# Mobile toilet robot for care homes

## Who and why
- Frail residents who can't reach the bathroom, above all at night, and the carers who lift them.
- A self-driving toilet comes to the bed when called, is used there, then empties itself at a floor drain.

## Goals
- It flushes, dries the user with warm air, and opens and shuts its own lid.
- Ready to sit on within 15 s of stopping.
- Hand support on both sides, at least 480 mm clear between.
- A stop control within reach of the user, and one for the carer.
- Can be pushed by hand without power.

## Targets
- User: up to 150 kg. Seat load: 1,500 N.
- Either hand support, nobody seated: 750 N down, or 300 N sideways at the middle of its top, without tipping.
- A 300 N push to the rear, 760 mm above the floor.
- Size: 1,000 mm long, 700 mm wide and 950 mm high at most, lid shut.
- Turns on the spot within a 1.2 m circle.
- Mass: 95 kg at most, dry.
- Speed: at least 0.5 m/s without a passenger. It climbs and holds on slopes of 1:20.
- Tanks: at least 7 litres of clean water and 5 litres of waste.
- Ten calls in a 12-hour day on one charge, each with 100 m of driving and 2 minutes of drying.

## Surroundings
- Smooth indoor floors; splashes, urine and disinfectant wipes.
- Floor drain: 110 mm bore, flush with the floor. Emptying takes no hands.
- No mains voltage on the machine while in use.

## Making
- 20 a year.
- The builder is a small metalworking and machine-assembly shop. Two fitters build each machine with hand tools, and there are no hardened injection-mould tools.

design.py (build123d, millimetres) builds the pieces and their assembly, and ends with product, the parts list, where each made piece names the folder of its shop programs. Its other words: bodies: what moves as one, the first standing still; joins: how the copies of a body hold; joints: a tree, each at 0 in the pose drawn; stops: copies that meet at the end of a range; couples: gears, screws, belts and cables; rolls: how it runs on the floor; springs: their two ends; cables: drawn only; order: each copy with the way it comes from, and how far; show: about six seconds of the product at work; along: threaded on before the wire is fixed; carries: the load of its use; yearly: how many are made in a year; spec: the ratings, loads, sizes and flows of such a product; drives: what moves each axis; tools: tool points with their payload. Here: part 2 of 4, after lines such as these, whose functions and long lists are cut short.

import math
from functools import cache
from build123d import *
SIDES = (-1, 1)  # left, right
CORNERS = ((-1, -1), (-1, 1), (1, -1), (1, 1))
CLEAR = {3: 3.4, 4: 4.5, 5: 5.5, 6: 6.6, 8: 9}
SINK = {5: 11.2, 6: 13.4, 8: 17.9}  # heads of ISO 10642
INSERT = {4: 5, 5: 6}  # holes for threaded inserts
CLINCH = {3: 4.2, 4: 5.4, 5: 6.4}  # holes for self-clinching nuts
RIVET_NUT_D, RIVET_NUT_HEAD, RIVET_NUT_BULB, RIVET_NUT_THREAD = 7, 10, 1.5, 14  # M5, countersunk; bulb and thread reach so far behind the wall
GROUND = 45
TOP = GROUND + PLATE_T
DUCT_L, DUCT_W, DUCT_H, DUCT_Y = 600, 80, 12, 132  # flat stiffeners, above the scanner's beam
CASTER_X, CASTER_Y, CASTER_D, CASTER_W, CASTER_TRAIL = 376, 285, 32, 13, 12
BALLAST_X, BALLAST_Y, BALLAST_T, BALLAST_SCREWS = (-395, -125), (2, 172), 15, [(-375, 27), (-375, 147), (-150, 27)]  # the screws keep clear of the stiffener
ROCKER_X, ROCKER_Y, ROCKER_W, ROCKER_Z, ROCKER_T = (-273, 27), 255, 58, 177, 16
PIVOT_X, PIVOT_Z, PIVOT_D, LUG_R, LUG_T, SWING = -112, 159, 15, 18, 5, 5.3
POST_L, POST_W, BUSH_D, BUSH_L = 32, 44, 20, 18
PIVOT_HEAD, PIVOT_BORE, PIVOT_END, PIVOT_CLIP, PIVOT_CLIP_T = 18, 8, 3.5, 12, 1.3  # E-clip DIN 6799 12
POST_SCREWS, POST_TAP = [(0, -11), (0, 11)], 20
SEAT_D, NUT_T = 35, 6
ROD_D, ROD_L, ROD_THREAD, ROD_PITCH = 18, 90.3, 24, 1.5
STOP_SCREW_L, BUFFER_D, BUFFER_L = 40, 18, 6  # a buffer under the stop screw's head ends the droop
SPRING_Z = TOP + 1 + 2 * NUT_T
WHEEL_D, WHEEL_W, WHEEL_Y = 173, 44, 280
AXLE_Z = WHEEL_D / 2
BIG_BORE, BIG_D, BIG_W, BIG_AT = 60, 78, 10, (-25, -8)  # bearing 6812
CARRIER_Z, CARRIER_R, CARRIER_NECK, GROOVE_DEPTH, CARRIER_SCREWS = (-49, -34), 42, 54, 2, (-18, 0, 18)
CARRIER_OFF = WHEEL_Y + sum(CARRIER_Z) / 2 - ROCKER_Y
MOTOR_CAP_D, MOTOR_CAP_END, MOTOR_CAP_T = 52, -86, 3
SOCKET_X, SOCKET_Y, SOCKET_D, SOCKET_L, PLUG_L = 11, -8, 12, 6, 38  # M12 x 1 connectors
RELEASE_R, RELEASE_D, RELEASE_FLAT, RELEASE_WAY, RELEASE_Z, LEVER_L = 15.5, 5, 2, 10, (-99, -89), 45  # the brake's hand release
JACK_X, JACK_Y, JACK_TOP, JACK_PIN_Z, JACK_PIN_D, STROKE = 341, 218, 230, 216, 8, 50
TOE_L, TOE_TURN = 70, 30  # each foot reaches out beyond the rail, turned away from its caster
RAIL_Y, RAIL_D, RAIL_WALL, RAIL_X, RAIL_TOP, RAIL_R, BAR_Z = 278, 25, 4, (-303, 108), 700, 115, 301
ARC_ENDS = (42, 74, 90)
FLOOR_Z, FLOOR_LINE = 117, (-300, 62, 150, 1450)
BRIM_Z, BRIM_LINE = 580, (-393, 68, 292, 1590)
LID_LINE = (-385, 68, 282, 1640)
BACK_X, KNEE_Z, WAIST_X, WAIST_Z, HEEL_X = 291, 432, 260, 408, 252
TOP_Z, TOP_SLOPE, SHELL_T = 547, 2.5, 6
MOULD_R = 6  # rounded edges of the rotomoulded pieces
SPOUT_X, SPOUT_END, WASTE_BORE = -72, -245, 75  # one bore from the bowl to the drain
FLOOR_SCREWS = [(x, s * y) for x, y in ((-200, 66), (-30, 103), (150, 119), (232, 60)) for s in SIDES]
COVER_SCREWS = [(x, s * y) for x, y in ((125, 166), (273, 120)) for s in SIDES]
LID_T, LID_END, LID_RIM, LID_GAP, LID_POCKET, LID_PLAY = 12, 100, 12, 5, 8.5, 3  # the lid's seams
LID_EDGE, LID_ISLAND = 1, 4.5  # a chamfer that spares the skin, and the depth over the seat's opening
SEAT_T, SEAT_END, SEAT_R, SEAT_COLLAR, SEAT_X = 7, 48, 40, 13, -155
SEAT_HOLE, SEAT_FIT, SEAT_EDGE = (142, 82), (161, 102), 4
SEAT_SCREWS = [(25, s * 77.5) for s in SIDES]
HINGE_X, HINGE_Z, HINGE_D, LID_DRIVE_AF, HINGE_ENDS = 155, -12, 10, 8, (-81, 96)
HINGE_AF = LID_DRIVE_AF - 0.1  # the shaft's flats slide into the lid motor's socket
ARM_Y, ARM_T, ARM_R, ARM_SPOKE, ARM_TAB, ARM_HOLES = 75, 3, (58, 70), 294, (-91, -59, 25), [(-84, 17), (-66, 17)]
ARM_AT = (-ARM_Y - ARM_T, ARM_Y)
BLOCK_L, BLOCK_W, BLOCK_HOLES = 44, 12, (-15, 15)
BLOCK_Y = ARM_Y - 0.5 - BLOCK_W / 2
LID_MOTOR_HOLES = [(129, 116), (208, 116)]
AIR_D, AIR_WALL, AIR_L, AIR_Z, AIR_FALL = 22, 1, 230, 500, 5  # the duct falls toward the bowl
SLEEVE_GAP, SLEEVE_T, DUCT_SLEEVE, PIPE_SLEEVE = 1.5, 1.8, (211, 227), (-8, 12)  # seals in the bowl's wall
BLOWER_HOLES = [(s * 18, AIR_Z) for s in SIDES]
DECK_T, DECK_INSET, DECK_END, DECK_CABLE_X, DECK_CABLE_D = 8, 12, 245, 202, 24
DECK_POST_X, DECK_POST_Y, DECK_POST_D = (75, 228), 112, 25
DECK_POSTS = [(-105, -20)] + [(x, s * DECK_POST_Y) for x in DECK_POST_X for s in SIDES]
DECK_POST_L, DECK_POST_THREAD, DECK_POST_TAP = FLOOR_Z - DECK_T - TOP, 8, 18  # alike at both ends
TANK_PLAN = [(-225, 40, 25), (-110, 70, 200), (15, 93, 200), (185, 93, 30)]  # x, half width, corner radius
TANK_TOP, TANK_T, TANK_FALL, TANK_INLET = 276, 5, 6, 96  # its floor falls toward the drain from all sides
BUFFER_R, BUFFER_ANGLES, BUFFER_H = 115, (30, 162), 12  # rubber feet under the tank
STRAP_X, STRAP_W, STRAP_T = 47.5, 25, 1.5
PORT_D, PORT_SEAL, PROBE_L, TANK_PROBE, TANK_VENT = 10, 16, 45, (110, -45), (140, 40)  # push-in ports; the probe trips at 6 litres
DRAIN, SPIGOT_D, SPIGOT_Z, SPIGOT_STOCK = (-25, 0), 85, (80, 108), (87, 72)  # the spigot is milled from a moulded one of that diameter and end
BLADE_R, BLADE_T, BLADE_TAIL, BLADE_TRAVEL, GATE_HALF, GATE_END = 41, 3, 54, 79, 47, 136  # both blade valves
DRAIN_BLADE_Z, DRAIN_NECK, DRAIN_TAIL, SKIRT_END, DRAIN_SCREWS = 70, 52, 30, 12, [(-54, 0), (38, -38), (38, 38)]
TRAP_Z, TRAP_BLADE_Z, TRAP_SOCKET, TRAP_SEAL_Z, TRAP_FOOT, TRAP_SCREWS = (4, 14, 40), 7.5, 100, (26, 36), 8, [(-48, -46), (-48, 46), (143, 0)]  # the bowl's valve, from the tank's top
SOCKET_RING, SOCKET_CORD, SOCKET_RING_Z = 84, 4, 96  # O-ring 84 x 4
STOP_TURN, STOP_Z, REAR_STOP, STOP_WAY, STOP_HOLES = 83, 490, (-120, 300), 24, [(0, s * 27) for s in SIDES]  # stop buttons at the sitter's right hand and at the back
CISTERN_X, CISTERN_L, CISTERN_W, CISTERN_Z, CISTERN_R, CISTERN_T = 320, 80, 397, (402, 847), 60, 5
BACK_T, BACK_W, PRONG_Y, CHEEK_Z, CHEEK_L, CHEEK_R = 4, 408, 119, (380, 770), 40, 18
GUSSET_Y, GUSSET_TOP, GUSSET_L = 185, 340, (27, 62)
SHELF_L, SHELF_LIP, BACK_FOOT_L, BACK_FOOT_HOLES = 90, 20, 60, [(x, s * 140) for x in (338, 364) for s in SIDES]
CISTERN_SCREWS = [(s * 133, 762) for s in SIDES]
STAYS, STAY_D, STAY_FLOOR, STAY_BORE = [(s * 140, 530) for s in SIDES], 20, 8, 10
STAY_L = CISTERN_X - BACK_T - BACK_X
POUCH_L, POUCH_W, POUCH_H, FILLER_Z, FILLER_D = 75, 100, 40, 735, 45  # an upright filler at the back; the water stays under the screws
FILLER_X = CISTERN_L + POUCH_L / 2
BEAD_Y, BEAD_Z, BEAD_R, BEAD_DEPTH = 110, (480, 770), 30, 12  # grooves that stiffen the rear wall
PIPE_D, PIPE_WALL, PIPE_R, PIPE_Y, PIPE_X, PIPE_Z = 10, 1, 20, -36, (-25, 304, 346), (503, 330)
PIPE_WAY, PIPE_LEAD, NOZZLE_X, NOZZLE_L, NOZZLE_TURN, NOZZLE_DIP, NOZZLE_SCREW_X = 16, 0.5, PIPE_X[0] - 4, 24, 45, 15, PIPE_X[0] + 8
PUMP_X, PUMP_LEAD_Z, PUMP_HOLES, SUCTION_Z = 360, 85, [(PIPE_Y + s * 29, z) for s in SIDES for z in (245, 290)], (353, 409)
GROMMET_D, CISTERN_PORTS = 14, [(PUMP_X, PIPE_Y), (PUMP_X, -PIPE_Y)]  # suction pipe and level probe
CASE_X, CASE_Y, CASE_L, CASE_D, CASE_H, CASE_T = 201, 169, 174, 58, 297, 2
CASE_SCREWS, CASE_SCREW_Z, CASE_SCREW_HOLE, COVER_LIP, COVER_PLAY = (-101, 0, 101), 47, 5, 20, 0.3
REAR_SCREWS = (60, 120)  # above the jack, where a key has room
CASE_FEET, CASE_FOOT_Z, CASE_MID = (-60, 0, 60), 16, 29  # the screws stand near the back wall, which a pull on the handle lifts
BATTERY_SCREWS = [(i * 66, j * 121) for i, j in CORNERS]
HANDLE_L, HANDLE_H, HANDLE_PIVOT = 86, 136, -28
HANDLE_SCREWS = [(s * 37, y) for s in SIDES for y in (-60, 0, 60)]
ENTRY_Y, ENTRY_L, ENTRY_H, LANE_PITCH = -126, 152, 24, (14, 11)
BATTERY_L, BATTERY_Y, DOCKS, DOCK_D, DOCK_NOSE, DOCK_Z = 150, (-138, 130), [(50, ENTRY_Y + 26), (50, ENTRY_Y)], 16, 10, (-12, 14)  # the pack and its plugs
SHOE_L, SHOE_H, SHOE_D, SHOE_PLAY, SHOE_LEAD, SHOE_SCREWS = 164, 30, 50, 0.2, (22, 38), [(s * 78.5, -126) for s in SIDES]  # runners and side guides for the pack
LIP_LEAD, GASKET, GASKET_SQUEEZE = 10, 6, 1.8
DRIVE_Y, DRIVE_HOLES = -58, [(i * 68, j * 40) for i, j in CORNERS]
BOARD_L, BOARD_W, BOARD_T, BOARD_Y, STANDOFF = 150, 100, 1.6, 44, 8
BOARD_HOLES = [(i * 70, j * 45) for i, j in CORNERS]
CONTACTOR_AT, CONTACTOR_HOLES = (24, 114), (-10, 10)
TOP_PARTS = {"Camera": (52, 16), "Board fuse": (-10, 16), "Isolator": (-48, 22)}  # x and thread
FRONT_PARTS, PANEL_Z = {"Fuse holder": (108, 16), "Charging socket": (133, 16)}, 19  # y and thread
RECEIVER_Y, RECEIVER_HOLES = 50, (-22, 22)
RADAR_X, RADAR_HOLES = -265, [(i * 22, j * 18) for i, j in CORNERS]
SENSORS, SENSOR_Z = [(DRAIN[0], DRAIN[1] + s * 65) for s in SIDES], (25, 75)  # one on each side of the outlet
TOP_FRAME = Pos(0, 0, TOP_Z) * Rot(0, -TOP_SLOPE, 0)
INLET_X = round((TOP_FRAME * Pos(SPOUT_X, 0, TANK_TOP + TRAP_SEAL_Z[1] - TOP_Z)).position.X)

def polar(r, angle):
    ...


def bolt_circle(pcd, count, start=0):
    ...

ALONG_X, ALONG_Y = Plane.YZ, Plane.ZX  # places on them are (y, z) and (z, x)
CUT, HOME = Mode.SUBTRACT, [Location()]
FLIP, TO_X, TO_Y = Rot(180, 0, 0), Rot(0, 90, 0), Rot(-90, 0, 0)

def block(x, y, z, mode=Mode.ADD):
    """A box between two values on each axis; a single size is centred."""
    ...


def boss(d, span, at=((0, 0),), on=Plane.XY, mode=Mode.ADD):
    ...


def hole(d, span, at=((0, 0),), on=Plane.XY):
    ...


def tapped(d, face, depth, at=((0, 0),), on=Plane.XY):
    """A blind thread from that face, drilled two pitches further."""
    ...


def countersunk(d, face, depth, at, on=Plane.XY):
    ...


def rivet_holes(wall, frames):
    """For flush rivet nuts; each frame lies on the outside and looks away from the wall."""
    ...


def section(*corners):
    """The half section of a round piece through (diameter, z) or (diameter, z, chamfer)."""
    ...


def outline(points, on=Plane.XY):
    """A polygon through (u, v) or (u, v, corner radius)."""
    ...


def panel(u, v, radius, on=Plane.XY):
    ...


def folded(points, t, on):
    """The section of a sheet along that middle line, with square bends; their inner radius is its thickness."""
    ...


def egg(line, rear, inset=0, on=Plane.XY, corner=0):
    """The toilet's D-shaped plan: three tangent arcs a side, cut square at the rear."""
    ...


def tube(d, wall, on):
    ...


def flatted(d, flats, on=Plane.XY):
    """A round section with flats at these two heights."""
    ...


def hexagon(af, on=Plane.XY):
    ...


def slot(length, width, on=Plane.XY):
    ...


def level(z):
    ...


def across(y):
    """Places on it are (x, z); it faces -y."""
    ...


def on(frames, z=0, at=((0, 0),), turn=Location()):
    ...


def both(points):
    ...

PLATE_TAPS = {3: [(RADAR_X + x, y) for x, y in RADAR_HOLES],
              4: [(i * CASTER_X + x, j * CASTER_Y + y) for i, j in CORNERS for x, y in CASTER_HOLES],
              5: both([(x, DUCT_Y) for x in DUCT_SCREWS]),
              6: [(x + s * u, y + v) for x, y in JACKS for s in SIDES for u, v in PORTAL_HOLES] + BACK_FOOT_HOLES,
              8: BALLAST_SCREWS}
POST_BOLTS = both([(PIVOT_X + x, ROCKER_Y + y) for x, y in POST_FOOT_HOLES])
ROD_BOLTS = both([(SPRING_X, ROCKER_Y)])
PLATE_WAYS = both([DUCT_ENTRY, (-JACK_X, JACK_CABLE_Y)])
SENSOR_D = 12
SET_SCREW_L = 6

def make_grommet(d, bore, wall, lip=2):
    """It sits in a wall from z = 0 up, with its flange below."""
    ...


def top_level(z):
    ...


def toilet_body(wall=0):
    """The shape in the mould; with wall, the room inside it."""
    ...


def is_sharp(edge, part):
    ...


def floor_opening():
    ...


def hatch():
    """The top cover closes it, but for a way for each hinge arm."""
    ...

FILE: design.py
def flank(turn, z):
    """It touches the right wall at that height, where the plan's last arc has turned so far."""
    ends = []
    for line, height in ((FLOOR_LINE, FLOOR_Z - 1), (BRIM_LINE, BRIM_Z)):
        point = Vector(line[0], 0, height)
        for radius, a, b in zip(line[1:], (0, *ARC_ENDS), (*ARC_ENDS[:2], turn)):
            point += Vector(*polar(radius, 180 - b)) - Vector(*polar(radius, 180 - a))
        ends.append(point)
    along, rise = Vector(*polar(1, 90 - turn)), ends[1] - ends[0]
    return Plane(ends[0] + rise * (z - ends[0].Z) / rise.Z, x_dir=-along, z_dir=rise.cross(along)).location


SIDE_STOP = flank(STOP_TURN, STOP_Z)
FLOOR_NUTS, STAY_NUTS, STOP_NUTS = on(HOME, FLOOR_Z, FLOOR_SCREWS, FLIP), [Pos(BACK_X, y, z) * TO_X for y, z in STAYS], on([SIDE_STOP], 0, STOP_HOLES)
BLOWER_PORT = 55
BLOWER, OUTLET = Pos(BACK_X - SHELL_T, 0, AIR_Z) * Rot(0, -90, 0), Pos(0, 0, BLOWER_PORT) * Rot(0, -AIR_FALL, 0)
AIR_WAY = BLOWER * OUTLET  # its z runs down the duct


def make_toilet_body():
    with BuildPart() as shell:
        add(toilet_body())
        add(toilet_body(SHELL_T), mode=CUT)
        extrude(floor_opening(), SHELL_T + 2, both=True, mode=CUT)
        extrude(hatch(), SHELL_T + 2, both=True, mode=CUT)
        hole(WASTE_BORE, (SPOUT_END + SHELL_T, SPOUT_END - SHELL_T - 2), [(SPOUT_X, 0)], top_level(0))
        rivet_holes(SHELL_T, FLOOR_NUTS + STAY_NUTS + STOP_NUTS)
        hole(INSERT[5], (1, -SHELL_T - 1), COVER_SCREWS + SEAT_SCREWS, top_level(0))
        hole(AIR_D + 2 * SLEEVE_GAP, (DUCT_SLEEVE[0], AIR_L), on=Plane(AIR_WAY))
        hole(CLEAR[4], (BACK_X - 10, BACK_X + 1), BLOWER_HOLES, ALONG_X)
        hole(PIPE_D + 2 * SLEEVE_GAP, (PIPE_X[0] - 20, 30), [(PIPE_Y, PIPE_Z[0])], ALONG_X)
        hole(PIPE_WAY, (BACK_X - 10, BACK_X + 1), [(PIPE_Y, PIPE_Z[0])], ALONG_X)
        hole(STOP_WAY, (1, -SHELL_T - 2), on=Plane(SIDE_STOP))
    return shell.part


@cache
def make_rivet_nut(wall):
    """Set from the outside: its head lies flush, and its shank bulges behind the wall."""
    with BuildPart() as nut:
        d, bulb, end = RIVET_NUT_D, -wall - RIVET_NUT_BULB, -wall - RIVET_NUT_THREAD
        revolve(section((CLEAR[5], 0), (RIVET_NUT_HEAD, 0), (d, (d - RIVET_NUT_HEAD) / 2), (d, -wall), (12, -wall), (12, bulb, 0.5), (d, bulb), (d, end - 2, 0.5), (0, end - 2), (0, end),
                        (5, end), (5, bulb), (CLEAR[5], bulb)), Axis.Z)
    return nut.part


def seat_plan(grow=0):
    return egg(LID_LINE, SEAT_END + grow, LID_RIM + LID_PLAY - grow, corner=SEAT_R + grow)


def make_seat():
    """Its collar locates it in the bowl, and two screws at the rear hold it."""
    with BuildPart() as seat:
        extrude(seat_plan(), SEAT_T, dir=(0, 0, 1))
        for half_axes, depth, mode in ((SEAT_FIT, -SEAT_COLLAR, Mode.ADD), (SEAT_HOLE, -SEAT_COLLAR, CUT), (SEAT_HOLE, SEAT_T, CUT)):
            with BuildSketch(), Locations((SEAT_X, 0)):
                Ellipse(*half_axes)
            extrude(amount=depth, mode=mode)
        fillet(seat.edges().group_by(Axis.Z)[-1], SEAT_EDGE)
        countersunk(5, SEAT_T, -SEAT_T, SEAT_SCREWS)
    return seat.part


LID_INSERTS = [(HINGE_X + x, y + v) for y in ARM_AT for x, v in ARM_HOLES]
BLOCK_SCREWS = [(HINGE_X + x, s * BLOCK_Y) for s in SIDES for x in BLOCK_HOLES]
COVER_INSERTS = BLOCK_SCREWS + LID_MOTOR_HOLES
INSERT_DEPTH = 9.5


def make_lid():
    """Hollowed for the seat; over the seat's opening it stays thicker, and bears a sitter."""
    with BuildPart() as lid:
        extrude(egg(LID_LINE, LID_END), LID_T, dir=(0, 0, 1))
        chamfer(lid.edges().group_by(Axis.Z)[-1], LID_EDGE)
        with BuildSketch():
            add(seat_plan(LID_PLAY))
            with Locations((SEAT_X, 0)):
                Ellipse(*(half - LID_PLAY for half in SEAT_HOLE), mode=CUT)
        extrude(amount=LID_POCKET, dir=(0, 0, 1), mode=CUT)
        extrude(seat_plan(LID_PLAY), LID_ISLAND, dir=(0, 0, 1), mode=CUT)
        hole(INSERT[4], (0, INSERT_DEPTH), LID_INSERTS)
    return lid.part


def make_top_cover():
    with BuildPart() as cover:
        extrude(egg(LID_LINE, BACK_X, corner=3), LID_T, dir=(0, 0, 1))
        split(bisect_by=ALONG_X.offset(LID_END + LID_GAP))
        chamfer(cover.edges().group_by(Axis.Z)[-1], LID_EDGE)
        hole(INSERT[4], (0, INSERT_DEPTH), COVER_INSERTS)
        countersunk(5, LID_T, -LID_T, COVER_SCREWS)
    return cover.part


def make_hinge_arm():
    """A gooseneck about the hinge's axis; it lifts the lid clear of the top cover."""
    with BuildPart() as arm:
        front, rear, width = ARM_TAB
        with BuildSketch(across(ARM_T)):
            Circle(ARM_R[1])
            Circle(ARM_R[0], mode=CUT)
            Polygon((0, 0), (-100, 0), (-100, -100), polar(100, ARM_SPOKE), align=None, mode=Mode.INTERSECT)
            with Locations(Rot(0, 0, ARM_SPOKE) * Pos(ARM_R[1] / 2 - 3, 0)):
                SlotOverall(ARM_R[1] + 6, 12)
            Circle(10)
            Polygon((front, -6), polar(ARM_R[1] - 2, 205), (rear, -6), (rear, 3), (front, 3), align=None)
            add(flatted(HINGE_D + 0.2, (-HINGE_AF / 2 - 0.1, HINGE_AF / 2 + 0.1)), mode=CUT)
        extrude(amount=ARM_T)
        extrude(folded([(ARM_T / 2, 3), (ARM_T / 2, -HINGE_Z - ARM_T / 2), (width, -HINGE_Z - ARM_T / 2)], ARM_T, ALONG_X.offset(front)), rear - front, dir=(1, 0, 0))
        hole(CLEAR[4], (0, -HINGE_Z), ARM_HOLES)
    return arm.part


def make_hinge_shaft():
    with BuildPart() as shaft:
        revolve(section((0, HINGE_ENDS[0]), (HINGE_D, HINGE_ENDS[0], 0.5), (HINGE_D, HINGE_ENDS[1], 0.5), (0, HINGE_ENDS[1])), Axis.Z)
        for s, end in zip(SIDES, HINGE_ENDS):
            for t in SIDES:
                block(HINGE_D, (t * HINGE_AF / 2, t * HINGE_D), (s * ARM_Y, end), CUT)
    return shaft.part


def make_hinge_block():
    with BuildPart() as part:
        block(BLOCK_L, -2 * HINGE_Z, BLOCK_W)
        hole(HINGE_D + 0.2, (-BLOCK_W, BLOCK_W))
        hole(CLEAR[4], (HINGE_Z, -HINGE_Z), [(0, x) for x in BLOCK_HOLES], ALONG_Y)
    return part.part


def make_lid_motor():
    with BuildPart() as motor:
        extrude(panel((HINGE_X - 18, HINGE_X + 45), (-30, 0), 4, across(86)), -60, dir=(0, -1, 0))
        block((HINGE_X - 32, HINGE_X + 59), (106, 126), (-3, 0))
        hole(CLEAR[4], (-3, 0), LID_MOTOR_HOLES)
        hole(18.2, (86, 104.2), [(HINGE_Z, HINGE_X)], ALONG_Y)
    return motor.part


def make_lid_motor_output():
    with BuildPart() as output:
        boss(18, (ARM_Y + ARM_T, 104))
        extrude(flatted(HINGE_D + 0.04, (-LID_DRIVE_AF / 2 - 0.02, LID_DRIVE_AF / 2 + 0.02)), HINGE_ENDS[1], mode=CUT)
    return output.part


BLOWER_TAPS = [(0, y) for y, z in BLOWER_HOLES]
DUCT_SCREW = OUTLET * Pos(AIR_D / 2 + SET_SCREW_L, 0, 9) * TO_X


def make_blower():
    """Its back is z = 0."""
    with BuildPart() as blower:
        port = Plane(OUTLET)
        extrude(panel((-34, 34), (0, BLOWER_PORT - 5), 10, Plane.XZ), 28, both=True)
        boss(AIR_D + 6, (-8, 18), on=port)
        boss(10, (-SET_SCREW_L, 0), on=Plane(DUCT_SCREW))
        hole(AIR_D + 0.2, (0, 18), on=port)
        hole(4, (-AIR_D / 2, 0), on=Plane(DUCT_SCREW))
        hole(AIR_D - 2 * AIR_WALL, (-30, 0), on=port)
        hole(30, (-12, 28), [(29, 0)], ALONG_Y)
        tapped(4, 0, 8, BLOWER_TAPS)
    return blower.part


def make_air_duct():
    with BuildPart() as duct:
        extrude(tube(AIR_D, AIR_WALL, Plane.XY), AIR_L)
    return duct.part


def make_duct_flap():
    """It seals the duct in the bowl's wall, and pulls off for cleaning; only the blower's air lifts its flap."""
    with BuildPart() as flap:
        (a, b), d, face = DUCT_SLEEVE, AIR_D + 2 * SLEEVE_T, AIR_L + 1
        revolve(section((AIR_D - 0.4, a, 0.5), (d, a, 0.8), (d, b), (d + 4, b), (d + 4, face, 1), (0, face), (0, AIR_L), (AIR_D - 0.4, AIR_L)), Axis.Z)
        with BuildSketch(level(AIR_L)):
            add(tube(AIR_D - 0.6, 0.4, Plane.XY))
            with Locations((AIR_D / 2, 0)):
                Rectangle(6, AIR_D, mode=CUT)
        extrude(amount=1, mode=CUT)
    return flap.part


TANK_HALF = TANK_PLAN[-1][1]
BUFFERS = [(DRAIN[0] + x, DRAIN[1] + y) for angle in BUFFER_ANGLES for s in SIDES for x, y in [polar(BUFFER_R, s * angle)]]


def make_deck():
    with BuildPart() as deck:
        extrude(egg(FLOOR_LINE, DECK_END, DECK_INSET, corner=10), DECK_T, dir=(0, 0, -1))
        hole(CLEAR[5], (0, -DECK_T), FLOOR_SCREWS)
        hole(SPIGOT_STOCK[0] + 2 * MOULD_R + 1, (0, -DECK_T), [DRAIN])
        hole(DECK_CABLE_D, (0, -DECK_T), [(DECK_CABLE_X, 0)])
        for s in SIDES:
            extrude(slot(STRAP_W + DECK_T + 1, DECK_T, Plane((STRAP_X, s * (TANK_HALF + DECK_T / 2), 0))), -DECK_T, mode=CUT)
        countersunk(DECK_POST_THREAD, 0, -DECK_T, DECK_POSTS)
    return deck.part


def make_deck_post():
    with BuildPart() as post:
        revolve(section((0, 0), (DECK_POST_D, 0, 0.5), (DECK_POST_D, DECK_POST_L, 0.5), (0, DECK_POST_L)), Axis.Z)
        tapped(DECK_POST_THREAD, 0, DECK_POST_TAP)
        tapped(DECK_POST_THREAD, DECK_POST_L, -DECK_POST_TAP)
    return post.part


@cache
def tank_body(wall=0):
    """The shape in the mould; with wall, the room inside it."""
    plan = outline([(x, -half, r) for x, half, r in TANK_PLAN] + [(x, half, r) for x, half, r in reversed(TANK_PLAN)], level(FLOOR_Z))
    plan = offset(plan, -wall) if wall else plan
    (d, end), apex, (reach, rise) = SPIGOT_STOCK, FLOOR_Z + wall, polar(300, TANK_FALL)
    with BuildPart() as tank:
        extrude(plan, TANK_TOP - FLOOR_Z - wall, dir=(0, 0, 1))
        revolve(section((0, apex), (2 * reach, apex + rise), (2 * reach, TANK_TOP), (0, TANK_TOP)).moved(Pos(*DRAIN)), Axis((*DRAIN, 0), (0, 0, 1)), mode=Mode.INTERSECT)
        boss(d - 2 * wall, (end + wall, apex + 10), [DRAIN])
        root = tank.edges().filter_by(GeomType.CIRCLE).sort_by_distance((*DRAIN, apex))[0]
        fillet(root, MOULD_R + wall)
        fillet(tank.edges().group_by(Axis.Z)[0], MOULD_R - wall)
        fillet([e for e in tank.edges() if is_sharp(e, tank.part)], 2 * MOULD_R - wall)
    return tank.part


TRAP = Pos(INLET_X, 0, TANK_TOP) * Rot(0, 0, 180)  # its blade opens forward
TRAP_NUTS = on([TRAP], 0, TRAP_SCREWS)


def make_waste_tank():
    with BuildPart() as tank:
        add(tank_body())
        add(tank_body(TANK_T), mode=CUT)
        (a, b), wide = SPIGOT_Z, SPIGOT_D + 10
        revolve(section((0, TOP), (wide, TOP), (wide, b), (SPIGOT_D, b), (SPIGOT_D, a, 1.5), (0, a)).moved(Pos(*DRAIN)), Axis((*DRAIN, 0), (0, 0, 1)), mode=CUT)
        hole(TANK_INLET, (TANK_TOP - TANK_T - 1, TANK_TOP), [(INLET_X, 0)])
        hole(PORT_SEAL, (TANK_TOP - TANK_T - 1, TANK_TOP), [TANK_PROBE, TANK_VENT])
        rivet_holes(TANK_T, TRAP_NUTS)
    return tank.part


def make_tank_strap():
    """Round the tank and through the deck."""
    with BuildPart() as strap:
        for grow, mode in ((STRAP_T, Mode.ADD), (0, CUT)):
            y, low, high, r = TANK_HALF + grow, FLOOR_Z - DECK_T - grow, TANK_TOP + grow, 2 * MOULD_R + grow
            extrude(outline([(-y, low), (y, low), (y, high, r), (-y, high, r)], ALONG_X), STRAP_W / 2, both=True, mode=mode)
    return strap.part


def make_strap_buckle():
    with BuildPart() as buckle:
        extrude(panel((-STRAP_W / 2 - 3, STRAP_W / 2 + 3), (-18, 18), 3, level(TANK_TOP + STRAP_T)), 10, dir=(0, 0, 1))
    return buckle.part


def port_stem(length):
    """A stem for a grommet in a tank's wall, with a barb behind it; its shoulder is z = 0."""
    barb = -TANK_T - 3.5
    return [(PORT_D, -length, 1), (PORT_D, barb - 3), (PORT_D + 1.5, barb), (PORT_D, barb), (PORT_D, 0)]


@cache
def make_level_probe():
    with BuildPart() as probe:
        revolve(section((0, -PROBE_L), *port_stem(PROBE_L), (18, 0), (18, 14, 1), (0, 14)), Axis.Z)
    return probe.part


def make_vent_filter():
    """The air that a flush displaces leaves through its carbon."""
    with BuildPart() as vent:
        revolve(section((7, -14), *port_stem(14), (45, 0, 3), (45, 60, 3), (36, 60), (36, 58), (0, 58), (0, 10), (7, 10)), Axis.Z)
    return vent.part


def blade_plan(z, grow=0, travel=0):
    r = BLADE_R + grow
    with BuildSketch(level(z - grow)) as sketch:
        Circle(r)
        Rectangle(BLADE_TAIL + travel + grow, 2 * r, align=(Align.MIN, Align.CENTER))
    return sketch.sketch


def blade_way(z):
    extrude(blade_plan(z, 0.1, BLADE_TRAVEL), BLADE_T + 0.2, mode=CUT)


@cache
def make_blade(z):
    """It runs between lip seals, on a rack inside its housing"""
    with BuildPart() as blade:
        extrude(blade_plan(z), BLADE_T)
    return blade.part


def make_bowl_valve():
    """It shuts the tank off from the room, and holds a pool of water in the bowl."""
    with BuildPart() as body:
        a, b, mouth = TRAP_Z
        extrude(panel((0, GATE_END), (-GATE_HALF, GATE_HALF), 4, level(a)), b - a, dir=(0, 0, 1))
        extrude(panel((GATE_END - 62, GATE_END), (-28, 28), 8, level(b)), 34, dir=(0, 0, 1))
        for x, y in TRAP_SCREWS:
            ear = Plane((x, y, a), x_dir=(-x, -y, 0), z_dir=(0, 0, 1))
            extrude(panel((0, 20), (-7, 7), 1, ear), TRAP_FOOT - a, dir=(0, 0, 1))
        boss(14, (0, TRAP_FOOT), TRAP_SCREWS)
        revolve(section((0, -12), (SPIGOT_D, -12, 1.5), (SPIGOT_D, a), (TRAP_SOCKET + 6, a), (TRAP_SOCKET + 6, mouth), (0, mouth)), Axis.Z)
        hole(TRAP_SOCKET, (b, mouth))
        hole(WASTE_BORE, (-12, b))
        hole(CLEAR[5], (0, TRAP_FOOT), TRAP_SCREWS)
        blade_way(TRAP_BLADE_Z)
    return body.part


def make_spout_seal():
    with BuildPart() as seal:
        a, b = TRAP_SEAL_Z
        revolve(section((89, a), (TRAP_SOCKET, a), (TRAP_SOCKET, b), (90, b, 2)), Axis.Z)
    return seal.part


SKIRT_BEAD = [(SPIGOT_D, DRAIN_TAIL), (SPIGOT_D + 3, DRAIN_TAIL + 3), (SPIGOT_D + 3, DRAIN_TAIL + 5), (SPIGOT_D, DRAIN_TAIL + 5)]
DRAIN_TAP = 11.5


def make_valve_body():
    with BuildPart() as body:
        socket, groove, floor, mouth = SPIGOT_D + 0.6, SPIGOT_D + 1.6 * SOCKET_CORD, SPIGOT_Z[0] - 3, SOCKET_RING_Z + 8
        a, b = (SOCKET_RING_Z + s * 0.65 * SOCKET_CORD for s in SIDES)
        block((0, DRAIN_NECK), 2 * GATE_HALF, (TOP, floor))
        extrude(slot(40, 14, Plane((DRAIN_SCREWS[0][0] + 13, 0, TOP))), DRAIN_BLADE_Z - TOP)
        revolve(section((0, DRAIN_TAIL), *SKIRT_BEAD, (SPIGOT_D, TOP), (2 * GATE_HALF, TOP), (2 * GATE_HALF, a - 4), (groove + 8, a - 2), (groove + 8, mouth, 1), (0, mouth)), Axis.Z)
        revolve(section((0, DRAIN_TAIL), (WASTE_BORE, DRAIN_TAIL), (WASTE_BORE, floor), (socket, floor), (socket, a), (groove, a), (groove, b), (socket, b),
                        (socket, mouth - 1.5), (socket + 3, mouth), (0, mouth)), Axis.Z, mode=CUT)
        blade_way(DRAIN_BLADE_Z)
        tapped(5, TOP, DRAIN_TAP, DRAIN_SCREWS)
    return body.part


KNOB_Y, KNOB_Z = -30, 76


def make_valve_actuator():
    with BuildPart() as case:
        extrude(outline([(-GATE_HALF, TOP + 1, 2), (GATE_HALF, TOP + 1, 2), (GATE_HALF, KNOB_Z + 27, 14), (-GATE_HALF, KNOB_Z + 27, 14)], ALONG_X.offset(DRAIN_NECK)), GATE_END - DRAIN_NECK, dir=(1, 0, 0))
        blade_way(DRAIN_BLADE_Z)
    return case.part


def make_valve_knob():
    """It uncouples the valve's motor."""
    with BuildPart() as knob:
        boss(24, (GATE_END, GATE_END + 8), on=ALONG_X)
        extrude(outline([(GATE_END + 8, -12), (GATE_END + 32, -4, 4), (GATE_END + 32, 26, 4), (GATE_END + 8, 26, 4)], Plane.XZ), 4, both=True)
    return knob.part


def make_drop_spout():
    """It leads the stream down to the floor drain, and folds aside at a sill."""
    with BuildPart() as spout:
        top = GROUND - 2
        revolve(section((WASTE_BORE + 4, SKIRT_END), (WASTE_BORE + 7, SKIRT_END), (SPIGOT_D + 7, DRAIN_TAIL + 2), (SPIGOT_D + 7, top), (SPIGOT_D - 0.6, top, 1),
                        *[(d - 0.6, z) for d, z in reversed(SKIRT_BEAD)]), Axis.Z)
    return spout.part


# Cistern

@cache
def cistern_body(wall=0):
    """The shape in the mould; with wall, the room inside it."""
    root, lip, half = CISTERN_L - 20, CISTERN_L + POUCH_L, CISTERN_W / 2 - wall
    side = outline([(root, FILLER_Z), (lip, FILLER_Z), (lip, FILLER_Z - POUCH_H), (root, FILLER_Z - POUCH_H - lip + root)], Plane.XZ)
    with BuildPart() as pouch:
        extrude(offset(side, -wall) if wall else side, POUCH_W / 2 - wall, both=True)
        fillet(pouch.edges().filter_by_position(Axis.X, CISTERN_L, lip), MOULD_R + 4 - wall)
    with BuildPart() as tank:
        extrude(panel((-half, half), (CISTERN_Z[0] + wall, CISTERN_Z[1] - wall), CISTERN_R - wall, ALONG_X.offset(wall)), CISTERN_L - 2 * wall, dir=(1, 0, 0))
        fillet(tank.edges().filter_by(Plane.YZ), MOULD_R - wall)
        add(pouch.part)
        fillet([e for e in tank.edges() if is_sharp(e, tank.part)], MOULD_R + wall)
        for s in SIDES:
            centre = Vector(CISTERN_L + BEAD_R - BEAD_DEPTH, s * BEAD_Y, sum(BEAD_Z) / 2)
            with BuildSketch(Plane(centre, x_dir=(0, 0, 1), z_dir=(0, 1, 0))):
                SlotCenterToCenter(BEAD_Z[1] - BEAD_Z[0], 2 * (BEAD_R + wall))
                split(bisect_by=Plane.XZ, keep=Keep.BOTTOM)
            revolve(axis=Axis(centre, (0, 0, 1)), mode=CUT)
        fillet([e for e in tank.edges() if is_sharp(e, tank.part)], MOULD_R + 2 - wall)
    return tank.part


CISTERN_NUTS = [Pos(0, y, z) * TO_X * FLIP for y, z in CISTERN_SCREWS]


def make_cistern():
    with BuildPart() as tank:
        add(cistern_body())
        add(cistern_body(CISTERN_T), mode=CUT)
        rivet_holes(CISTERN_T, CISTERN_NUTS)
        hole(FILLER_D, (FILLER_Z - CISTERN_T - 1, FILLER_Z), [(FILLER_X, 0)])
        hole(PORT_SEAL, (CISTERN_Z[0], CISTERN_Z[0] + CISTERN_T + 1), [(x - CISTERN_X, y) for x, y in CISTERN_PORTS])
    return tank.part


def make_filler_plug():
    """Its knob takes a whole hand; a duckbill under its air hole lets air in, and no water out."""
    with BuildPart() as plug:
        add(make_grommet(FILLER_D, 3, CISTERN_T, 5))
        revolve(section((3, -5), (22, -5), (20, -22), (36, -24, 1), (36, -32, 3), (3, -32)), Axis.Z)
        revolve(section((3, CISTERN_T), (8, CISTERN_T), (3, CISTERN_T + 10), (0.5, CISTERN_T + 10)), Axis.Z)
    return plug.part


REAR_STOP_HOLES = [(REAR_STOP[0] + y, REAR_STOP[1] + z) for y, z in STOP_HOLES]


def make_back_plate():
    with BuildPart() as plate:
        t, face, bend = BACK_T, CISTERN_X - BACK_T, 2 * BACK_T
        mid, shelf, prong, gusset, tongue = face + t / 2, CISTERN_Z[0], BACK_W / 2 - bend, GUSSET_Y - bend, PRONG_Y - 4
        lip = face + SHELF_L - t / 2
        half = [(gusset - 4, TOP + bend), (gusset - 4, TOP + bend + 4), (gusset, TOP + bend + 4), (gusset, GUSSET_TOP), (prong, CHEEK_Z[0]), (prong, CHEEK_Z[1]),
                (PRONG_Y, CHEEK_Z[1]), (PRONG_Y, shelf - bend - 5, 1.9), (tongue, shelf - bend - 5, 1.9), (tongue, shelf - bend)]
        extrude(outline(half + [(-y, *rest) for y, *rest in reversed(half)], ALONG_X.offset(face)), t, dir=(1, 0, 0))
        extrude(folded([(mid, TOP + 10), (mid, TOP + t / 2), (face + BACK_FOOT_L, TOP + t / 2)], t, Plane.XZ), gusset - 4, both=True)
        extrude(folded([(mid, shelf - 10), (mid, shelf - t / 2), (lip, shelf - t / 2), (lip, shelf + SHELF_LIP)], t, Plane.XZ), tongue, both=True)
        cheek = [(face + bend, CHEEK_Z[0]), (face + CHEEK_L, CHEEK_Z[0], CHEEK_R), (face + CHEEK_L, CHEEK_Z[1], CHEEK_R), (face + bend, CHEEK_Z[1])]
        rib = [(face + bend, TOP + bend + 4), (face + GUSSET_L[1], TOP + bend + 4, 3), (face + GUSSET_L[0], GUSSET_TOP, 3), (face + bend, GUSSET_TOP)]
        for s in SIDES:
            for y, shape in ((BACK_W / 2 - t / 2, cheek), (GUSSET_Y - t / 2, rib)):
                extrude(folded([(mid, s * (y - 10)), (mid, s * y), (face + 10, s * y)], t, level(shape[0][1])), shape[-1][1] - shape[0][1], dir=(0, 0, 1))
                extrude(outline(shape, across(s * y)), t / 2, both=True)
        for d, at in ((CLEAR[5], CISTERN_SCREWS), (CLINCH[4], PUMP_HOLES), (PIPE_WAY, [(PIPE_Y, PIPE_Z[1])]), (GROMMET_D, [(PIPE_Y, PUMP_LEAD_Z)]),
                      (STAY_BORE + 1, STAYS), (STOP_WAY, [REAR_STOP]), (CLINCH[5], REAR_STOP_HOLES)):
            hole(d, (face, CISTERN_X), at, ALONG_X)
        hole(CLEAR[6], (TOP, TOP + t), BACK_FOOT_HOLES)
        hole(PORT_SEAL + 8, (shelf - t, shelf), CISTERN_PORTS)
    return plate.part


def make_stay():
    """Two of them brace the back plate against the toilet; each takes its screw from the rear."""
    with BuildPart() as stay:
        revolve(section((0, 0), (STAY_D, 0, 0.5), (STAY_D, STAY_L, 0.5), (0, STAY_L)), Axis.Z)
        hole(CLEAR[5], (0, STAY_L))
        hole(STAY_BORE, (STAY_FLOOR, STAY_L))
    return stay.part


JET = Pos(NOZZLE_X, 0, 0) * Rot(NOZZLE_DIP, 0, 0) * Rot(0, 0, NOZZLE_TURN) * Rot(0, -90, 0)  # its z is the way of the water
NOZZLE_SCREW_Z = PIPE_D / 2 + SET_SCREW_L


def make_flush_nozzle():
    """It lays the jet on the bowl's wall at a glancing angle, so that the water swirls round and down; x as in the robot, y and z from the pipe."""
    with BuildPart() as elbow:
        mouth, bore = PIPE_SLEEVE[0] - 2, PIPE_D - 2 * PIPE_WALL
        boss(17, (NOZZLE_X - 7, mouth), on=ALONG_X)
        boss(12, (0, NOZZLE_L), on=Plane(JET))
        boss(9, (0, NOZZLE_SCREW_Z), [(NOZZLE_SCREW_X, 0)])
        hole(PIPE_D + 0.1, (PIPE_X[0], mouth), on=ALONG_X)
        hole(bore + 0.6, (NOZZLE_X - 4, PIPE_X[0]), on=ALONG_X)
        hole(bore, (0, NOZZLE_L), on=Plane(JET))
        hole(4, (0, NOZZLE_SCREW_Z), [(NOZZLE_SCREW_X, 0)])
    return elbow.part

def make_pipe_sleeve():
    """It goes over the pipe from the bowl's side, and the nozzle holds it in."""
    with BuildPart() as sleeve:
        (a, b), d = PIPE_SLEEVE, PIPE_D + 2 * SLEEVE_T
        revolve(section((PIPE_D - 0.4, a - 2), (d + 2, a - 2), (d + 2, a), (d, a), (d, b, 0.8), (PIPE_D - 0.4, b, 0.6)), Axis.Z)
    return sleeve.part


def make_flush_pipe():
    with BuildPart() as pipe:
        with BuildLine(Plane.XZ) as path:
            FilletPolyline((PIPE_X[0], PIPE_Z[0]), (PIPE_X[1], PIPE_Z[0]), (PIPE_X[1], PIPE_Z[1]), (PIPE_X[2], PIPE_Z[1]), radius=PIPE_R)
        sweep(tube(PIPE_D, PIPE_WALL, Plane((PIPE_X[0], 0, PIPE_Z[0]), z_dir=(1, 0, 0))), path.wire())
        chamfer([face.outer_wire().edge() for face in pipe.faces().filter_by(GeomType.PLANE)], PIPE_LEAD)
    return pipe.part


def make_suction_pipe():
    with BuildPart() as pipe:
        extrude(tube(PIPE_D, PIPE_WALL, Plane.XY), SUCTION_Z[1] - SUCTION_Z[0])
    return pipe.part


def make_pump():
    with BuildPart() as pump:
        z, at, port = PIPE_Z[1], [(PUMP_X, PIPE_Y)], [(PIPE_Y, PIPE_Z[1])]
        boss(42, (z - 105, z - 20), at)
        boss(54, (z - 20, z + 20), at)
        boss(20, (z + 20, SUCTION_Z[0] + 16), at)
        boss(20, (PIPE_X[2] - 18, PUMP_X), port, ALONG_X)
        block((CISTERN_X, CISTERN_X + 3), (PIPE_Y - 36, PIPE_Y + 36), (z - 94, z - 31))
        block((CISTERN_X, PUMP_X), (PIPE_Y - 10, PIPE_Y + 10), (z - 90, z - 35))
        hole(CLEAR[4], (CISTERN_X, CISTERN_X + 3), PUMP_HOLES, ALONG_X)
        hole(PIPE_D - 0.09, SUCTION_Z, at)
        hole(PIPE_D - 0.09, (CISTERN_X + 4, PIPE_X[2]), port, ALONG_X)
        hole(PIPE_D - 2 * PIPE_WALL, (z - 6, SUCTION_Z[0]), at)
        hole(PIPE_D - 2 * PIPE_WALL - 0.4, (PIPE_X[2], PUMP_X), port, ALONG_X)
    return pump.part


# Side cases

def cover_screws(rear):
    """The heights of a cover's screws on its front and its rear side; rear is the sign of that side's x."""
    return (-rear, CASE_SCREWS), (rear, REAR_SCREWS)


def case_tray(rear):
    with BuildPart() as tray:
        t = CASE_T
        x, y = (CASE_L - t) / 2, (CASE_H - t) / 2
        extrude(folded([(-x, CASE_D), (-x, t / 2), (x, t / 2), (x, CASE_D)], t, Plane.XZ), CASE_H / 2 - 2 * t, both=True)
        extrude(folded([(-y, CASE_D), (-y, t / 2), (y, t / 2), (y, CASE_D)], t, ALONG_X), CASE_L / 2 - 2 * t, both=True)
        for s in SIDES:
            block((s * CASE_L / 2, s * (x - t / 2)), CASE_H - 2 * t - 1, (3 * t, CASE_D))
            block(CASE_L, (s * CASE_H / 2, s * (y - t / 2)), (3 * t, CASE_D))
        for s, heights in cover_screws(rear):
            hole(CASE_SCREW_HOLE, (0, s * CASE_L), [(y, CASE_SCREW_Z) for y in heights], ALONG_X)
        hole(CLINCH[5], (-CASE_H, 0), [(CASE_FOOT_Z, x) for x in CASE_FEET], ALONG_Y)
    return tray.part


def make_battery_case():
    with BuildPart() as case:
        add(case_tray(1))
        hole(DOCK_D + 0.3, (0, CASE_T), DOCKS)
        hole(CLEAR[3], (0, CASE_T), both(SHOE_SCREWS))
    return case.part


def make_battery_shoe():
    """The pack slides in on the lower one's runners; the cheeks of both lead it onto its plugs."""
    with BuildPart() as shoe:
        floor, runner, side, (flat, mouth) = CASE_T - CASE_H / 2, BATTERY_Y[0], BATTERY_L / 2 + SHOE_PLAY, SHOE_LEAD
        extrude(outline([(floor + 2.5, CASE_T), (runner, CASE_T), (runner, SHOE_D - 10), (runner - 4, SHOE_D), (floor, SHOE_D), (floor, CASE_T + 2.5)], ALONG_X), SHOE_L / 2, both=True)
        for s in SIDES:
            cheek = [(side, CASE_T), (SHOE_L / 2, CASE_T), (SHOE_L / 2, mouth), (SHOE_L / 2 - 1, mouth), (side, flat)]
            extrude(outline([(s * x, z) for x, z in cheek], across(runner - 4)), SHOE_H - 4, dir=(0, 1, 0))
        block(2 * CASE_FEET[-1] + 10, (floor, runner), (CASE_FOOT_Z - 5.5, SHOE_D), CUT)
        hole(2.3, (CASE_T, CASE_T + 10), SHOE_SCREWS)
    return shoe.part


DRIVE_SCREWS = [(x, DRIVE_Y + y) for x, y in DRIVE_HOLES] + [(CONTACTOR_AT[0] + x, CONTACTOR_AT[1]) for x in CONTACTOR_HOLES]
STANDOFFS = [(x, BOARD_Y + y) for x, y in BOARD_HOLES]


def make_control_case():
    """The battery case's twin on the right side; its corner seams are closed with sealant"""
    with BuildPart() as case:
        add(case_tray(-1))
        extrude(slot(ENTRY_L, ENTRY_H, Plane((0, ENTRY_Y, 0))), CASE_T, mode=CUT)
        hole(CLEAR[4], (0, CASE_T), DRIVE_SCREWS)
        hole(CLINCH[3], (0, CASE_T), STANDOFFS)
        for x, d in TOP_PARTS.values():
            hole(d + 0.3, (0, CASE_H), [(CASE_MID, x)], ALONG_Y)
        for y, d in FRONT_PARTS.values():
            hole(d + 0.3, (0, CASE_L), [(y, PANEL_Z)], ALONG_X)
        hole(CLINCH[3], (-CASE_L, 0), [(RECEIVER_Y + y, PANEL_Z) for y in RECEIVER_HOLES], ALONG_X)
        hole(8, (-CASE_L, 0), [(RECEIVER_Y, PANEL_Z + 6)], ALONG_X)
    return case.part


COVER_L = CASE_L - 2 * (CASE_T + COVER_PLAY)


def case_cover(rear):
    with BuildPart() as cover:
        x, z = (COVER_L - CASE_T) / 2, CASE_D - CASE_T / 2
        extrude(folded([(-x, CASE_D - COVER_LIP), (-x, z), (x, z), (x, CASE_D - COVER_LIP)], CASE_T, Plane.XZ), CASE_H / 2 - CASE_T - 0.5, both=True)
        for s, heights in cover_screws(rear):
            hole(CLINCH[4], (0, s * CASE_L), [(y, CASE_SCREW_Z) for y in heights], ALONG_X)
    return cover.part


def make_battery_cover():
    """The pack hangs on it, and comes out with it by the handle."""
    with BuildPart() as cover:
        add(case_cover(1))
        for s in SIDES:
            end, edge = CASE_H / 2 - CASE_T - 0.5, CASE_D - COVER_LIP
            extrude(outline([(s * end, CASE_D - 3 * CASE_T), (s * end, edge), (s * (end - LIP_LEAD), edge)], ALONG_X), CASE_L / 2, both=True, mode=CUT)
        hole(CLEAR[4], (0, CASE_D), BATTERY_SCREWS)
        hole(CLINCH[4], (0, CASE_D), HANDLE_SCREWS)
    return cover.part


def make_control_cover():
    """It has no vents: the case's walls give off the drive's heat."""
    with BuildPart() as cover:
        add(case_cover(-1))
    return cover.part


def make_case_gasket():
    """One strip, stuck round the inside of the case; the cover's face and the edges of its lips press into it."""
    with BuildPart() as gasket:
        x, y, lip = CASE_L / 2 - CASE_T, CASE_H / 2 - CASE_T, COVER_L / 2 - CASE_T
        high, low = CASE_D - CASE_T + GASKET_SQUEEZE, CASE_D - COVER_LIP + GASKET_SQUEEZE
        for s in SIDES:
            block(2 * lip, (s * y, s * (y - GASKET)), (high - GASKET, high))
            block((s * x, s * (x - GASKET)), 2 * y, (low - GASKET, low))
            for t in SIDES:
                block((s * lip, s * (lip - GASKET)), (t * y, t * (y - GASKET)), (low - GASKET, high))
    return gasket.part


def make_handle_plate():
    with BuildPart() as plate:
        extrude(panel((-HANDLE_L / 2, HANDLE_L / 2), (-HANDLE_H / 2, HANDLE_H / 2), 3), 1.5, dir=(0, 0, 1))
        for s in SIDES:
            boss(12, (s * 12, s * 42), [(8, HANDLE_PIVOT)], ALONG_Y)
            block((HANDLE_PIVOT - 4, HANDLE_PIVOT + 4), (s * 12, s * 42), (1.5, 8))
        hole(7.2, (-HANDLE_H, HANDLE_H), [(8, HANDLE_PIVOT)], ALONG_Y)
        hole(CLEAR[4], (0, 1.5), HANDLE_SCREWS)
    return plate.part


def make_handle_bail():
    with BuildPart() as bail:
        with BuildLine(level(8)) as path:
            FilletPolyline((HANDLE_PIVOT, -14), (HANDLE_PIVOT, -51), (10, -51), (10, 51), (HANDLE_PIVOT, 51), (HANDLE_PIVOT, 14), radius=8)
        with BuildSketch(Plane((HANDLE_PIVOT, -14, 8), z_dir=(0, -1, 0))):
            Circle(3.5)
        sweep(path=path.wire())
        boss(12.6, (-41, 41), [(8, 10)], ALONG_Y)
    return bail.part


def make_battery():
    with BuildPart() as pack:
        face = CASE_D - CASE_T
        extrude(panel((-BATTERY_L / 2, BATTERY_L / 2), BATTERY_Y, 4, level(CASE_T + 2)), face - CASE_T - 5.5, dir=(0, 0, 1))
        boss(12, (face - 4, face), BATTERY_SCREWS)
        tapped(4, face, -8, BATTERY_SCREWS)
        hole(DOCK_NOSE + 0.6, (0, DOCK_Z[1]), DOCKS)
    return pack.part


def make_battery_plug():
    """One for each pole; the pack slides onto its nose, which shrouds the contact."""
    with BuildPart() as dock:
        (a, b), flange = DOCK_Z, CASE_T + 1.5
        revolve(section((0, a), (DOCK_D - 2, a), (DOCK_D - 2, -8), (DOCK_D, -8), (DOCK_D, CASE_T), (DOCK_D + 5, CASE_T), (DOCK_D + 5, flange), (DOCK_NOSE, flange), (DOCK_NOSE, b, 2), (0, b)), Axis.Z)
    return dock.part


def make_servo_drive():
    with BuildPart() as drive:
        block(150, 97, (0, 31))
        for k in range(9):
            block((16 * k - 69, 16 * k - 59), (-49, 25), (26, 31), CUT)
        tapped(4, 0, 8, DRIVE_HOLES)
    return drive.part


def make_contactor():
    with BuildPart() as relay:
        extrude(panel((-18, 18), (-14, 14), 2), 30, dir=(0, 0, 1))
        tapped(4, 0, 8, [(x, 0) for x in CONTACTOR_HOLES])
    return relay.part


def make_control_board():
    with BuildPart() as board:
        extrude(panel((-BOARD_L / 2, BOARD_L / 2), (-BOARD_W / 2, BOARD_W / 2), 2), BOARD_T, dir=(0, 0, 1))
        hole(3.2, (0, BOARD_T), BOARD_HOLES)
    return board.part


# The cables that leave the control case, with their diameters: the lower row and the upper, each from the front to the rear
LANE_ROWS = [{"right motor": 7, "right feedback": 5, "left motor": 7, "left feedback": 5, "jack 1": 4, "battery": 7, "pump": 4, "cistern level": 3.5, "jack 3": 4, "jack 4": 4},
             {"jack 2": 4, "radar": 3.5, "right sensor": 3.5, "left sensor": 3.5, "drain": 4, "tank level": 3.5, "bowl": 4, "lid": 4, "blower": 4, "stop": 6}]
LANES = {name: d for row in LANE_ROWS for name, d in row.items()}
LANE_AT = {name: (LANE_PITCH[0] * ((len(row) - 1) / 2 - k), s * LANE_PITCH[1] / 2) for s, row in zip(SIDES, LANE_ROWS) for k, name in enumerate(row)}


def make_cable_entry():
    with BuildPart() as entry:
        extrude(slot(ENTRY_L + 6, ENTRY_H + 6), -2)
        extrude(slot(ENTRY_L + 0.2, ENTRY_H + 0.2), CASE_T)
        extrude(slot(ENTRY_L + 1.2, ENTRY_H + 1.2, level(CASE_T)), 1.5)
        for name, d in LANES.items():
            hole(d + 0.3, (-2, CASE_T + 2), [LANE_AT[name]])  # the rubber closes on each cable and takes its pull
    return entry.part


def panel_part(name, head, depth):
    """A head on the panel's face (z = 0) and a threaded barrel behind it."""
    d = {**TOP_PARTS, **FRONT_PARTS}[name][1]
    return section((0, -depth), (d - 2, -depth), (d - 2, -10), (d, -10), (d, 0), *head, (0, head[-1][1]))


def make_stop_button():
    """Its sealed flange is screwed on from the outside."""
    with BuildPart() as button:
        revolve(section((0, -42), (22, -42, 1), (22, 0), (30, 0), (30, 8), (20, 8), (20, 16), (40, 16, 1), (40, 27, 4), (0, 27)), Axis.Z)
        extrude(panel((-22, 22), (-35, 35), 8), 3, dir=(0, 0, 1))
        hole(CLEAR[5], (0, 3), STOP_HOLES)
    return button.part


def make_camera():
    with BuildPart() as camera:
        revolve(panel_part("Camera", [(38, 0), (38, 12)], 12), Axis.Z)
        with Locations((0, 0, 12)):
            Sphere(17, arc_size1=0, align=(Align.CENTER, Align.CENTER, Align.MIN))
        boss(10, (0, 18), [(0, 18)], ALONG_X)
    return camera.part


def make_isolator():
    with BuildPart() as switch:
        revolve(panel_part("Isolator", [(32, 0), (32, 8, 1)], 34), Axis.Z)
        extrude(slot(30, 8, level(8)), 12)
    return switch.part


@cache
def make_fuse_holder():
    with BuildPart() as holder:
        revolve(panel_part("Fuse holder", [(20, 0), (20, 4), (15, 4), (15, 13, 1)], 32), Axis.Z)
    return holder.part


def make_charging_socket():
    with BuildPart() as socket:
        revolve(panel_part("Charging socket", [(19, 0), (19, 2), (16, 2), (16, 8)], 16), Axis.Z)
        hole(2.5, (0, 8), bolt_circle(7, 3))
    return socket.part


def make_receiver():
    with BuildPart() as receiver:
        block(34, 26, (0, 14))
        block(52, 12, (0, 2))
        boss(6, (14, 22))
        hole(CLEAR[3], (0, 2), [(x, 0) for x in RECEIVER_HOLES])
    return receiver.part


def make_radar():
    """Its window is the waist; the beam passes under the stiffeners, the jacks' pads and every screw head."""
    with BuildPart() as radar:
        extrude(panel((-27, 27), (-23, 23), 4), 6, dir=(0, 0, -1))
        revolve(section((0, -6), (38, -6), (38, -15), (35, -16), (35, -21), (37, -22), (37, -24, 1), (0, -24)), Axis.Z)
        hole(CLEAR[3], (0, -6), RADAR_HOLES)
    return radar.part


def make_position_sensor():
    """Each finds one of two magnets in the floor; both answer only when the outlet stands over the drain."""
    with BuildPart() as sensor:
        revolve(section((0, SENSOR_Z[0]), (SENSOR_D, SENSOR_Z[0], 0.5), (SENSOR_D, SENSOR_Z[1] - 6), (10, SENSOR_Z[1] - 6), (10, SENSOR_Z[1], 1.5), (0, SENSOR_Z[1])), Axis.Z)
    return sensor.part


# Standard parts

@cache
def cap_screw(d, length):
    head, key = {3: (5.5, 2.5), 4: (7, 3), 5: (8.5, 4), 6: (10, 5), 8: (13, 6)}[d]
    with BuildPart() as screw:
        revolve(section((0, -length), (d, -length, d / 10), (d, 0), (head, 0), (head, d, d / 12), (0, d)), Axis.Z)
        extrude(hexagon(key, level(d)), -0.55 * d, mode=CUT)
    return screw.part


@cache
def button_screw(d, length):
    head, high, key = {3: (5.7, 1.65, 2), 4: (7.6, 2.2, 2.5), 5: (9.5, 2.75, 3), 6: (10.5, 3.3, 4)}[d]
    with BuildPart() as screw:
        revolve(section((0, -length), (d, -length, d / 10), (d, 0), (head, 0), (head, 0.2 * high), (0.8 * head, 0.65 * high), (0.5 * head, high), (0, high)), Axis.Z)
        extrude(hexagon(key, level(high)), -0.6 * high, mode=CUT)
    return screw.part


@cache
def sunk_screw(d, length):
    with BuildPart() as screw:
        revolve(section((0, -length), (d, -length, d / 10), (d, (d - SINK[d]) / 2), (SINK[d], 0), (0, 0)), Axis.Z)
        extrude(hexagon({5: 3, 6: 4, 8: 5}[d]), -0.4 * d, mode=CUT)
    return screw.part


@cache
def set_screw(d, length):
    with BuildPart() as screw:
        revolve(section((0, -length), (d, -length, 0.45), (d, 0), (0, 0)), Axis.Z)
        extrude(hexagon(d / 2), -2.3, mode=CUT)
    return screw.part


def tapping_screw(d, length):
    with BuildPart() as screw:
        revolve(section((0, -length), (0.2 * d, -length), (d, 0.8 * d - length), (d, 0), (1.9 * d, 0), (1.9 * d, 0.45 * d), (1.25 * d, 0.83 * d), (0, 0.83 * d)), Axis.Z)
        for size in ((d, 0.2 * d), (0.2 * d, d)):
            block(*size, (0.4 * d, d), CUT)
    return screw.part


def rubber_foot(d, high):
    with BuildPart() as foot:
        revolve(section((0, 0), (d, 0), (0.84 * d, -high), (0, -high)), Axis.Z)
    return foot.part


@cache
def clinch_nut(d):
    shank, (body, high) = CLINCH[d], {3: (6.3, 1.5), 4: (7.9, 2), 5: (8.7, 2)}[d]
    with BuildPart() as nut:
        revolve(section((d, -0.9), (shank, -0.9), (shank, 0), (body, 0), (body, high), (d, high)), Axis.Z)
    return nut.part


@cache
def thin_nut(d, af, high):
    with BuildPart() as nut:
        extrude(hexagon(af), high)
        hole(d, (0, high))
    return nut.part


def o_ring(bore, cord):
    with BuildPart() as ring:
        Torus((bore + cord) / 2, cord / 2)
    return ring.part


@cache
def e_clip(groove, outside, t):
    with BuildPart() as clip:
        extrude(tube(outside, (outside - groove) / 2, Plane.XY), t)
        block((0, outside), 0.85 * groove, (0, t), CUT)
    return clip.part


# Where the copies stand

HUBS = [Plane((0, s * WHEEL_Y, AXLE_Z), x_dir=(-s, 0, 0), z_dir=(0, s, 0)).location for s in SIDES]
PIVOTS = [Plane((PIVOT_X, s * ROCKER_Y, PIVOT_Z), x_dir=(-s, 0, 0), z_dir=(0, s, 0)).location for s in SIDES]
ROCKERS = [Pos(0, s * ROCKER_Y, ROCKER_Z) for s in SIDES]
POST_FEET = [Pos(PIVOT_X, s * ROCKER_Y, TOP) for s in SIDES]
SPRINGS = [Pos(x, y, 0) for x, y in ROD_BOLTS]
JACK_PLACES = [Pos(i * JACK_X, j * JACK_Y, 0) * Rot(0, 0, 0 if j > 0 else 180) for i, j in CORNERS]
CASTERS = [Pos(i * CASTER_X, j * CASTER_Y, 0) * Rot(0, 0, 180 if j > 0 else 0) for i, j in CORNERS]
RAILS = [Pos(0, s * RAIL_Y, 0) for s in SIDES]
CASES = [Plane((CASE_X, s * CASE_Y, TOP + CASE_H / 2), x_dir=(-s, 0, 0), z_dir=(0, s, 0)).location for s in SIDES]
BATTERY, CONTROL, TOPS = CASES[:1], CASES[1:], [TOP_FRAME]
HINGE = [TOP_FRAME * Plane((HINGE_X, 0, HINGE_Z), x_dir=(-1, 0, 0), z_dir=(0, 1, 0)).location]
VALVE = [Pos(*DRAIN, 0)]
TOP_SEATS = {name: CONTROL[0] * Pos(x, CASE_H / 2, CASE_MID) * TO_Y for name, (x, d) in TOP_PARTS.items()}
FRONT_SEATS = {name: CONTROL[0] * Pos(CASE_L / 2, y, PANEL_Z) * TO_X for name, (y, d) in FRONT_PARTS.items()}
PANEL_SEATS = {**TOP_SEATS, **FRONT_SEATS}
FEET = [p * Rot(0, 0, 90 + i * j * TOE_TURN) for p, (i, j) in zip(JACK_PLACES, CORNERS)]
RELEASES = on(HUBS, 0, [(0, RELEASE_R)])
HUB_SOCKETS = {lead: [p * Pos(s * way * SOCKET_X, SOCKET_Y, MOTOR_CAP_END) * FLIP for s, p in zip(SIDES, HUBS)] for lead, way in (("motor", 1), ("feedback", -1))}
STOP_SEATS = [SIDE_STOP, ALONG_X.offset(CISTERN_X).location * Pos(*REAR_STOP)]
CISTERN_SEATS = on(HOME, CISTERN_Z[0], CISTERN_PORTS)
RECEIVER = [CONTROL[0] * Plane((-CASE_L / 2, RECEIVER_Y, PANEL_Z), x_dir=(0, 1, 0), z_dir=(-1, 0, 0)).location]


def case_sides(x):
    return [case * Pos(s * x, y, CASE_SCREW_Z) * Rot(0, s * 90, 0) for case, side in zip(CASES, SIDES) for s, heights in cover_screws(-side) for y in heights]


PLACE = {
    "Base plate": HOME,
    "Stiffener": [Pos(0, s * DUCT_Y, GROUND) * Rot(0, 0, 0 if s > 0 else 180) for s in SIDES],
    "Stiffener screw": on(HOME, GROUND - DUCT_H, PLATE_TAPS[5], FLIP),
    "Plate grommet": on(HOME, TOP, PLATE_WAYS, FLIP),
    "Ballast": HOME, "Ballast screw": on(HOME, TOP + BALLAST_T, BALLAST_SCREWS),
    "Caster plate": CASTERS, "Caster fork": CASTERS,
    **{name: on(CASTERS, CASTER_D / 2, [(0, CASTER_TRAIL)], TO_X) for name in ("Caster wheel", "Caster tread")},
    "Caster screw": on(HOME, GROUND - 2, PLATE_TAPS[4], FLIP),
    "Post foot": POST_FEET, "Pivot post": PIVOTS,
    "Post screw": on(POST_FEET, 0, POST_SCREWS, FLIP),
    "Post foot screw": on(HOME, GROUND, POST_BOLTS, FLIP),
    "Pivot bush": [p * turn * Pos(0, 0, POST_W / 2) for p in PIVOTS for turn in (Location(), FLIP)],
    "Pivot pin": on(PIVOTS, ROCKER_W / 2),
    "Pivot clip": on(PIVOTS, -ROCKER_W / 2 - 0.125 - PIVOT_CLIP_T, turn=Rot(0, 0, 90)),
    "Left rocker": ROCKERS[:1], "Right rocker": ROCKERS[1:],
    "Spring rod": on(SPRINGS, TOP), "Spring rod screw": on(SPRINGS, GROUND, turn=FLIP),
    "Spring nut": [p * Pos(0, 0, SPRING_Z - k * NUT_T) for p in SPRINGS for k in (2, 1)],
    "Spring": on(SPRINGS, SPRING_Z), "Spring seat": on(SPRINGS, ROCKER_Z), "Stop screw": on(SPRINGS, TOP + ROD_L), "Stop buffer": on(SPRINGS, TOP + ROD_L + STOP_SCREW_L),
    "Carrier screw": [p * Pos(x, s * CARRIER_OFF, ROCKER_T) for s, p in zip(SIDES, ROCKERS) for x in CARRIER_SCREWS],
    **{name: HUBS for name in ("Carrier", "Spindle", "Bearing spacer", "Rotor shaft", "Hub", "Wheel cap", "Motor cap", "Tyre", "Stator", "Rotor", "Reducer case", "Reducer sun", "Reducer output",
                               "Brake", "Brake disc", "Encoder", "Encoder disc")},
    **{name: [p * Pos(0, 0, z) for p in HUBS for z in BIG_AT] for name in ("Wheel bearing inner", "Wheel bearing outer")},
